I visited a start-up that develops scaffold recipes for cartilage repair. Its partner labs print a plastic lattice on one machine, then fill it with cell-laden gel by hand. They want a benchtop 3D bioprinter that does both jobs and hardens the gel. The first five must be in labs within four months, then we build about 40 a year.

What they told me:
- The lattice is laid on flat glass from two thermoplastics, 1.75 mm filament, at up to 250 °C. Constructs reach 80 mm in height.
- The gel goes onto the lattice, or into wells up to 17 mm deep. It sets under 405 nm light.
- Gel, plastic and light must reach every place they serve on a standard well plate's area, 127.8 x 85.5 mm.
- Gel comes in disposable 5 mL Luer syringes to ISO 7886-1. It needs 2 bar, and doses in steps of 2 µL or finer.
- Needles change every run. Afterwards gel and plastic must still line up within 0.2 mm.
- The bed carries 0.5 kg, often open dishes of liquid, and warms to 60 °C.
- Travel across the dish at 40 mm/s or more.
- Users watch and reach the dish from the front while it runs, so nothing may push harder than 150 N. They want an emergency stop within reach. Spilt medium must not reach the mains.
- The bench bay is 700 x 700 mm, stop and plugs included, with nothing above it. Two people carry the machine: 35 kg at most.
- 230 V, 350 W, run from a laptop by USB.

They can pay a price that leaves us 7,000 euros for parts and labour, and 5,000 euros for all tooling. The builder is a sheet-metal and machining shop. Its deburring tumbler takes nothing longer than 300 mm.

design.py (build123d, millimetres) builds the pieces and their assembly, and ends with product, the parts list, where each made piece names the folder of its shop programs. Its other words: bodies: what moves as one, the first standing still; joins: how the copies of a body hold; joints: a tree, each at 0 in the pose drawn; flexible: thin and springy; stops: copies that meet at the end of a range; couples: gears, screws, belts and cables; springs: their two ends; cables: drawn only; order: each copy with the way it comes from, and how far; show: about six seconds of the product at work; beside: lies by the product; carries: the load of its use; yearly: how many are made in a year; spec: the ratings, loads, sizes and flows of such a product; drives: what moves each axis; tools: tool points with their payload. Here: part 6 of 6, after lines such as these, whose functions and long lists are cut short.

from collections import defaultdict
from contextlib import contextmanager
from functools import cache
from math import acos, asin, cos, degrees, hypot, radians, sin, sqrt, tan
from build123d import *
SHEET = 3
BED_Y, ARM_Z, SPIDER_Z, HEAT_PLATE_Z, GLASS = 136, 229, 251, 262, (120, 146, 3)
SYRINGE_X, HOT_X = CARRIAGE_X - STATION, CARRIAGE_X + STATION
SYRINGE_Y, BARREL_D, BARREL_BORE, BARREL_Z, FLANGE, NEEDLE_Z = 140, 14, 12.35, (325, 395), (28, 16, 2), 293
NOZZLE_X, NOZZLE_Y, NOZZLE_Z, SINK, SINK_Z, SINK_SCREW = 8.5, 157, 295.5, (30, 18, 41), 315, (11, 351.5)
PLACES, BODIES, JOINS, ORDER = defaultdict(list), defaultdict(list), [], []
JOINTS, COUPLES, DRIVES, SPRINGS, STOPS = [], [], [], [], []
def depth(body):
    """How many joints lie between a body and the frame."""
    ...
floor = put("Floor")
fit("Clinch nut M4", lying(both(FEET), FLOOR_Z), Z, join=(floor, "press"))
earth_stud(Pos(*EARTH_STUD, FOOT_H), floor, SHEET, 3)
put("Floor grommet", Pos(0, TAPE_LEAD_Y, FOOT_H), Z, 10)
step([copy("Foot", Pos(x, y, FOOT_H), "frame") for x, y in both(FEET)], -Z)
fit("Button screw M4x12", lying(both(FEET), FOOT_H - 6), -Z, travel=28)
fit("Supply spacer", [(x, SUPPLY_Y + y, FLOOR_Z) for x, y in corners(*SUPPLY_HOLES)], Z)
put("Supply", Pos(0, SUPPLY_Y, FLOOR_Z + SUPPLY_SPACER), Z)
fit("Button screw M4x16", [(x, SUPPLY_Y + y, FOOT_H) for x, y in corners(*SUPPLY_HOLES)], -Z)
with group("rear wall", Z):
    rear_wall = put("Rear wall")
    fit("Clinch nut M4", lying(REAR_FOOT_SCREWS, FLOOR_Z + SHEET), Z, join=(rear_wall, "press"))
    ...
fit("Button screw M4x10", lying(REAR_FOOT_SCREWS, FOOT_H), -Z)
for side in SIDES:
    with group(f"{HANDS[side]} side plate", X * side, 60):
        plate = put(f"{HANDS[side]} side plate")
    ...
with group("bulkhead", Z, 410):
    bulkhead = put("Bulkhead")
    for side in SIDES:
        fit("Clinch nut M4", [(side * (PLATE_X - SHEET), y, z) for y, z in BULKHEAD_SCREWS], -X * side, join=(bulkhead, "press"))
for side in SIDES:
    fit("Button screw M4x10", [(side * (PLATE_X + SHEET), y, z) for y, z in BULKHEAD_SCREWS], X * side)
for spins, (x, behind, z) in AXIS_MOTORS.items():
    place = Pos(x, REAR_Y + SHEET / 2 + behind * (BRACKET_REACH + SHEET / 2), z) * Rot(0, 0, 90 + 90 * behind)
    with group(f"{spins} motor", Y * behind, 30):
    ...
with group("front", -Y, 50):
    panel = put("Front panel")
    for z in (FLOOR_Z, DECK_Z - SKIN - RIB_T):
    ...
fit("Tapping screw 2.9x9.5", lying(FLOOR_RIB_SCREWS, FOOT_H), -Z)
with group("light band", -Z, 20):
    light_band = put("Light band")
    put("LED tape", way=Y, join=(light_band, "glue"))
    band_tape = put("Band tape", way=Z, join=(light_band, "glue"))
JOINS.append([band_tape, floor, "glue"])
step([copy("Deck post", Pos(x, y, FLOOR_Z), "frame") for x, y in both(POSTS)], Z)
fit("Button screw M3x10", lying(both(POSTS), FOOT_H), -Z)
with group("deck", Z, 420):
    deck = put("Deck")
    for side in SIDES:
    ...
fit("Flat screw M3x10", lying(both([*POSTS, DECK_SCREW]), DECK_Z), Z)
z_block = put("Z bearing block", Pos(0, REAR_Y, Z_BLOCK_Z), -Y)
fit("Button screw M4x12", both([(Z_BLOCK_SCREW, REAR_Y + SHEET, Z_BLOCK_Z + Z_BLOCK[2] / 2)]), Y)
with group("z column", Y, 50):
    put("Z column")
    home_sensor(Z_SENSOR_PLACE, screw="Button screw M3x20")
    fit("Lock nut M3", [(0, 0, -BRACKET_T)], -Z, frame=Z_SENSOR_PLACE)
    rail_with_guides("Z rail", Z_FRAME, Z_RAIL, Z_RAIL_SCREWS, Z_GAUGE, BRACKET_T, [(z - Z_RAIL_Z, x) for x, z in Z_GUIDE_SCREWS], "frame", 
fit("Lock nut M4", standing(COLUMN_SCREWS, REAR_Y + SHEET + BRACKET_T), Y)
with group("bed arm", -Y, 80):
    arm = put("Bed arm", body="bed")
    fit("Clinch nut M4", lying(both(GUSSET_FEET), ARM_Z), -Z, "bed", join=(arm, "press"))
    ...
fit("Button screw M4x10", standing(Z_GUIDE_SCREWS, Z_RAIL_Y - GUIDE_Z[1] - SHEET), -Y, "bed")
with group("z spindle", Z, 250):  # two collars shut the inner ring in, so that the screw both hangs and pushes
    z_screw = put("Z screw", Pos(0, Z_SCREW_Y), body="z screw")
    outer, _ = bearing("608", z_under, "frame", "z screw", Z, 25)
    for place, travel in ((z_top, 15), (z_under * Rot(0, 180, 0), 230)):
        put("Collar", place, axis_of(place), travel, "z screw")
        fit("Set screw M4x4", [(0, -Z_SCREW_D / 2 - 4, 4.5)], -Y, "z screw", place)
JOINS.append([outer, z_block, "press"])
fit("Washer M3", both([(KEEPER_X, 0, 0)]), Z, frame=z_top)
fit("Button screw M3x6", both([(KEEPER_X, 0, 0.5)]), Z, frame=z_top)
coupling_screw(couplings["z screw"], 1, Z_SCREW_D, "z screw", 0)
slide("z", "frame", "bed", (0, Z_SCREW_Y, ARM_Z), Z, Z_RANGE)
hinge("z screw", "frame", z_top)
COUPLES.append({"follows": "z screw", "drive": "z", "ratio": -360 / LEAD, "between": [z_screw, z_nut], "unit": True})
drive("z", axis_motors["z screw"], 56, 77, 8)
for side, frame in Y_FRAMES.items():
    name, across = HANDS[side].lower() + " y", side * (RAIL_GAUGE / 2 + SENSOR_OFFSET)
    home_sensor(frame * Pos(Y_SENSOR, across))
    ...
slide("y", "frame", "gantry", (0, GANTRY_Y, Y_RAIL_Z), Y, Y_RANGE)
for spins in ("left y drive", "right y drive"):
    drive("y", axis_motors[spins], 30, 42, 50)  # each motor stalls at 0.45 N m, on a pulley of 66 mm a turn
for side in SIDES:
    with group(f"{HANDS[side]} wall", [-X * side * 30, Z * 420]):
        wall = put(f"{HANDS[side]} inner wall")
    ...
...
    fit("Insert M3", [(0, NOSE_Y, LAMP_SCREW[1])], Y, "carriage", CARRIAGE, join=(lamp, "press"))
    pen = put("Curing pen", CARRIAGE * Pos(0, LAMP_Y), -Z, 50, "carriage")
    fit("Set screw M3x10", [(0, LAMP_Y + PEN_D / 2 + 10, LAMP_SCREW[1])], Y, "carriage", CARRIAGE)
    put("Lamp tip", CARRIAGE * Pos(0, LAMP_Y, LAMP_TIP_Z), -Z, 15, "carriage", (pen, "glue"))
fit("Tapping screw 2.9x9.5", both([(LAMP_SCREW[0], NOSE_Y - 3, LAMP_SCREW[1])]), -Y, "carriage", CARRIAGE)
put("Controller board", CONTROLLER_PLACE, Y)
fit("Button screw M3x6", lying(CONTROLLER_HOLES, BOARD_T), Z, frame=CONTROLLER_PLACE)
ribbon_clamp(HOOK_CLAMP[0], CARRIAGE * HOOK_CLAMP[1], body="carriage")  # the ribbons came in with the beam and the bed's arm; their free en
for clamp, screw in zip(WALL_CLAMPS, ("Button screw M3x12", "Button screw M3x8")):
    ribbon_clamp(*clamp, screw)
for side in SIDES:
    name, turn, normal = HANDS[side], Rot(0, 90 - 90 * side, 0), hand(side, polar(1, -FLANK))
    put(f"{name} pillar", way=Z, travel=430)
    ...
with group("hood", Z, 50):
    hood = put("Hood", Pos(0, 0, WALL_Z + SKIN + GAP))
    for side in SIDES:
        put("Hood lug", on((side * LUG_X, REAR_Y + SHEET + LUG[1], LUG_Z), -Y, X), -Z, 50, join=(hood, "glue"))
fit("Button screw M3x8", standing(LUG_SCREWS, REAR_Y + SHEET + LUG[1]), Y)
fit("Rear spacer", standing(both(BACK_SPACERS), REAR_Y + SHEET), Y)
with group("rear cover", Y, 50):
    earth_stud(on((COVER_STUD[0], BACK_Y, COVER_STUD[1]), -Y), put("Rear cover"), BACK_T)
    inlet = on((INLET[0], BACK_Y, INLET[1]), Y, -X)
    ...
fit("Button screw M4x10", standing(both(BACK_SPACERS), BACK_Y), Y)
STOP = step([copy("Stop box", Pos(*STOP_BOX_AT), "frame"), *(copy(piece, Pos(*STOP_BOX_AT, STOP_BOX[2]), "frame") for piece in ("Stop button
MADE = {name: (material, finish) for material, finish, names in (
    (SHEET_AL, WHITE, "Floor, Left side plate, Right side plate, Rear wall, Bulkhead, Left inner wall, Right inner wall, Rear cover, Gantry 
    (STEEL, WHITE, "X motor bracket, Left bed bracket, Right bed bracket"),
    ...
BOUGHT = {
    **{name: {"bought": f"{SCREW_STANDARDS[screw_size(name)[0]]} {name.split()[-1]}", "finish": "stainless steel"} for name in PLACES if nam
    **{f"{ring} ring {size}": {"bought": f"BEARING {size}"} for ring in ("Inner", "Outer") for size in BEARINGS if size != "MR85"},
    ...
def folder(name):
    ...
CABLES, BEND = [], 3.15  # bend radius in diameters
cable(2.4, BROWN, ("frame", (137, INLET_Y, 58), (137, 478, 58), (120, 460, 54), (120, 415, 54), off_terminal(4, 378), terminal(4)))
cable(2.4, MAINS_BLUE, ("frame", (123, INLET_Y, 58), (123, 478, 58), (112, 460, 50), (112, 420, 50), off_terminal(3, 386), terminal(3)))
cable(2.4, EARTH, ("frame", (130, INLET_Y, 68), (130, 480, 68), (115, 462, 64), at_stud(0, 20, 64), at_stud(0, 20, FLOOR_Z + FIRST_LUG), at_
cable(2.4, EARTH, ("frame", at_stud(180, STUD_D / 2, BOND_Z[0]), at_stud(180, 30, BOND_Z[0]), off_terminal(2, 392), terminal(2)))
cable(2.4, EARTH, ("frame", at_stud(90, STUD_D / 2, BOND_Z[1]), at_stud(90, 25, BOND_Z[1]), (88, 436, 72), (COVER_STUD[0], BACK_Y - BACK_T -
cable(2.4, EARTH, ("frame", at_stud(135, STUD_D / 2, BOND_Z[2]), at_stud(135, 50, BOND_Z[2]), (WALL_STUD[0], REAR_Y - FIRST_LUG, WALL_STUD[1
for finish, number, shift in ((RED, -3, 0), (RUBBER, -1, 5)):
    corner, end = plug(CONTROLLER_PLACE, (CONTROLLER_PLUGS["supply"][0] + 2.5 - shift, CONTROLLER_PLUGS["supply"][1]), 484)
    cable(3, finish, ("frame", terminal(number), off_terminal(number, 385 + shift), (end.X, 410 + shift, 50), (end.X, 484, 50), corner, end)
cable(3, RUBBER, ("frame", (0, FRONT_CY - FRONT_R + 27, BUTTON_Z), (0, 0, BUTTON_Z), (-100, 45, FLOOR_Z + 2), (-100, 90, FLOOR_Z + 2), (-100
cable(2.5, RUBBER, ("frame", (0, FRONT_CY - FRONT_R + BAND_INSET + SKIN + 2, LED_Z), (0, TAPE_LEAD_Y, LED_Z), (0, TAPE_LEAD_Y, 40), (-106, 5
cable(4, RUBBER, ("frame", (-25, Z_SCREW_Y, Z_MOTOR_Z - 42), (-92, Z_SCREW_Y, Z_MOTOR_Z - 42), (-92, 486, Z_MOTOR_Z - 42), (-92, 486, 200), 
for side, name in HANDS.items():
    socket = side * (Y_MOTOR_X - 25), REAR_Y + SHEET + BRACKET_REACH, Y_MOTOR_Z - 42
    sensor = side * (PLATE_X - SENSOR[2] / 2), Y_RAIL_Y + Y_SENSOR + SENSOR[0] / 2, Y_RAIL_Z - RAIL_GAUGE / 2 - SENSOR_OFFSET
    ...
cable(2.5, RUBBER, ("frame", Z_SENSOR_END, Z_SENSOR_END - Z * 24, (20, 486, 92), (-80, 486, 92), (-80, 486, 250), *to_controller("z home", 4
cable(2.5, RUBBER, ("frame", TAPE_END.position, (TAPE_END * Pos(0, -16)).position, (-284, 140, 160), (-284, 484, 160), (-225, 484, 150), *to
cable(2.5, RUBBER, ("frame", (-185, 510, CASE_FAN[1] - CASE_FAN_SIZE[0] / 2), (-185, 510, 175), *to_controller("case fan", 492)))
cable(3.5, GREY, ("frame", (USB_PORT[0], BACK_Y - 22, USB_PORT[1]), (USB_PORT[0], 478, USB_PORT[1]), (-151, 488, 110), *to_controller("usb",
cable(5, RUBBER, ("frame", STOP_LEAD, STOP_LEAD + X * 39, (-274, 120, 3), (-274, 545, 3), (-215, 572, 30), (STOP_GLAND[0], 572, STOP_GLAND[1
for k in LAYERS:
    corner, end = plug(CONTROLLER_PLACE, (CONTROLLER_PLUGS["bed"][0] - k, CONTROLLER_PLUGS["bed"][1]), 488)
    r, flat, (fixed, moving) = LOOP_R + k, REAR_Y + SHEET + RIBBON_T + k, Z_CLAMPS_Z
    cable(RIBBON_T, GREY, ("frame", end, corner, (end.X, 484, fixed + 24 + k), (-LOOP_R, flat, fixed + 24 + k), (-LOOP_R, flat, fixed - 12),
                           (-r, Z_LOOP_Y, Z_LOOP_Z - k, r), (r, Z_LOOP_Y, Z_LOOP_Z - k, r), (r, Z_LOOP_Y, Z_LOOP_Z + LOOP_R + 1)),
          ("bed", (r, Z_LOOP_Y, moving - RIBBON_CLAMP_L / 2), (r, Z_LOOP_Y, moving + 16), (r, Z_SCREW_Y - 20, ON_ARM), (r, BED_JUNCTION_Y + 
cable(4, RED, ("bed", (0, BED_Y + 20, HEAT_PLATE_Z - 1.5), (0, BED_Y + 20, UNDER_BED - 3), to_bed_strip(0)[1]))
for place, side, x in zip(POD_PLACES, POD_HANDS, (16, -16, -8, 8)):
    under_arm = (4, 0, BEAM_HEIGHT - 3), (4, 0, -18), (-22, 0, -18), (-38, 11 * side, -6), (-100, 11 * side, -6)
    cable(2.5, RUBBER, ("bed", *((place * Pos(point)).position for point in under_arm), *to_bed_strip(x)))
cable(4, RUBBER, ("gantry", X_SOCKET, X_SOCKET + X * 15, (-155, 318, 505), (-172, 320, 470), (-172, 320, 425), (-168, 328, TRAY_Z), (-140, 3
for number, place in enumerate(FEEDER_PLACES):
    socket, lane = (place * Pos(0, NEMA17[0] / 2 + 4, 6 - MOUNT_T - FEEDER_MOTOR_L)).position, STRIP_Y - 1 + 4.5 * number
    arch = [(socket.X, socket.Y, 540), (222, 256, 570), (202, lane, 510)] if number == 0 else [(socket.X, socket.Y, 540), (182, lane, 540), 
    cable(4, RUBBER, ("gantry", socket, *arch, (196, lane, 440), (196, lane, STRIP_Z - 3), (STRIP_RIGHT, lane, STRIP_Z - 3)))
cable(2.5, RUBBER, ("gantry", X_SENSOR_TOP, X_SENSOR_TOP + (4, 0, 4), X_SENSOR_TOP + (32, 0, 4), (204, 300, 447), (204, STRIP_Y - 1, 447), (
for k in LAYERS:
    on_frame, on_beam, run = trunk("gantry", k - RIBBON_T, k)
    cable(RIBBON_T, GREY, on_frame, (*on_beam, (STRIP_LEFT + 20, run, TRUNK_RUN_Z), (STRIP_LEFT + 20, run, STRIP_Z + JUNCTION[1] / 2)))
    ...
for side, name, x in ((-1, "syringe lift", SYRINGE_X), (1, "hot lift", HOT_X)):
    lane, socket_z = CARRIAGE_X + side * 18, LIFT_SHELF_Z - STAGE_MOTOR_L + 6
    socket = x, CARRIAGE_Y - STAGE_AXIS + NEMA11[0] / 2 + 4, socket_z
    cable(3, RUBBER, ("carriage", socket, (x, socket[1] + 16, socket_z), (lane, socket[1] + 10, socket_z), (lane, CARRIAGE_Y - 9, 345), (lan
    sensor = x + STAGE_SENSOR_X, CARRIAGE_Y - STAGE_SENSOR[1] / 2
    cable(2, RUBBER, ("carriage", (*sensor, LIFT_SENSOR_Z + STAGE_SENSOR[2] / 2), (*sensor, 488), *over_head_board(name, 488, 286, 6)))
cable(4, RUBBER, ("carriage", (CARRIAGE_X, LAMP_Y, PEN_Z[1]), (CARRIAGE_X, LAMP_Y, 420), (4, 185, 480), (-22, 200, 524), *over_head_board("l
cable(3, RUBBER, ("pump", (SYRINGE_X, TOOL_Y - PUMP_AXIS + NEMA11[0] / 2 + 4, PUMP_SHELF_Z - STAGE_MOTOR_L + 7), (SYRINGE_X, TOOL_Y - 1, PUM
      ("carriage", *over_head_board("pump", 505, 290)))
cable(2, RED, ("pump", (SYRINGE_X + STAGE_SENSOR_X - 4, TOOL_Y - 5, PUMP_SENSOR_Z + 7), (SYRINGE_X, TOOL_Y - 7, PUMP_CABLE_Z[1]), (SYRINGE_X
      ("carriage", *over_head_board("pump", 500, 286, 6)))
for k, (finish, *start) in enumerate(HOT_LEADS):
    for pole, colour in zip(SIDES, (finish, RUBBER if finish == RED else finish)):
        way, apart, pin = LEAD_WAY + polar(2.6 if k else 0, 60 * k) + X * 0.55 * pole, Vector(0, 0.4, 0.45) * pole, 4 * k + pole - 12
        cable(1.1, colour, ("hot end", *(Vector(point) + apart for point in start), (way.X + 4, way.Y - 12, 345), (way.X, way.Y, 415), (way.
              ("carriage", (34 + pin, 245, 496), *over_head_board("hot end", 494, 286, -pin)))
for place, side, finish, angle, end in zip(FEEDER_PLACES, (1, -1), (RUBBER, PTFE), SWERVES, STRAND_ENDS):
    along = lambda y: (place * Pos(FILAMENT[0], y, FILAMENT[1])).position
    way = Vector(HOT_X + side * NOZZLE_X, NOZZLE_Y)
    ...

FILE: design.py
product = {
    "name": "Benchtop 3D bioprinter",
    "yearly": 40,
    "pieces": {**{name: {"folder": folder(name), "material": material, "finish": finish, "flexible": name == "Glass clip"} for name, (material, finish) in MADE.items()}, **BOUGHT},
    "bodies": BODIES,
    "joins": JOINS,
    "joints": sorted(JOINTS, key=lambda joint: depth(joint["moves"])),
    "couples": COUPLES,
    "stops": STOPS,
    "springs": SPRINGS,
    "drives": DRIVES,
    "tools": [
        {"on": "Glass-1", "at": [0, BED_Y, HEAT_PLATE_Z + SHEET + GLASS[2]], "payload_kg": 0.5},
        {"on": "Needle-1", "at": [SYRINGE_X, SYRINGE_Y, NEEDLE_Z], "payload_kg": 0.01},
        {"on": "Nozzle-1", "at": [HOT_X - NOZZLE_X, NOZZLE_Y, NOZZLE_Z], "payload_kg": 0.01},
    ],
    "carries": [{"on": ["Glass-1"], "newtons": 5}],
    "beside": STOP,
    "cables": CABLES,
    "order": ORDER,
    "show": [
        {"light": True, "move": {"x": -55, "y": -40, "z": 2, "hot lift": -25}, "seconds": 0.9},
        {"move": {"x": -15, "feeder 1": 120}, "seconds": 0.4, "steady": True},
        {"move": {"y": 0, "feeder 1": 240}, "seconds": 0.4, "steady": True},
        {"move": {"x": -55, "feeder 1": 360}, "seconds": 0.4, "steady": True},
        {"move": {"y": -40, "feeder 2": 120}, "seconds": 0.4, "steady": True},
        {"move": {"hot lift": 0, "x": 60, "y": -4, "z": -2}, "seconds": 1},
        {"move": {"syringe lift": -25}, "seconds": 0.4},
        {"move": {"plunger": -32}, "seconds": 0.9, "steady": True},
        {"move": {"syringe lift": 0, "x": 8, "y": -36}, "seconds": 0.6},
        {"move": {"z": -70, "y": 50}, "seconds": 1},
    ],
    "spec": {
        "grams": 25000,
        "volts": 230,
        "watts": 350,
        "hot": {**{f"{piece}-{n}": 250 for piece in ("Heater cartridge", "Heater block") for n in (1, 2)}, "Bed heater-1": 60},
        "flows": [{"of": "water", "bar": 2, "in": [SYRINGE_X, SYRINGE_Y, BARREL_Z[0] + 10], "out": [SYRINGE_X, SYRINGE_Y, NEEDLE_Z + 1], "bore": 0.5}],
    },
}
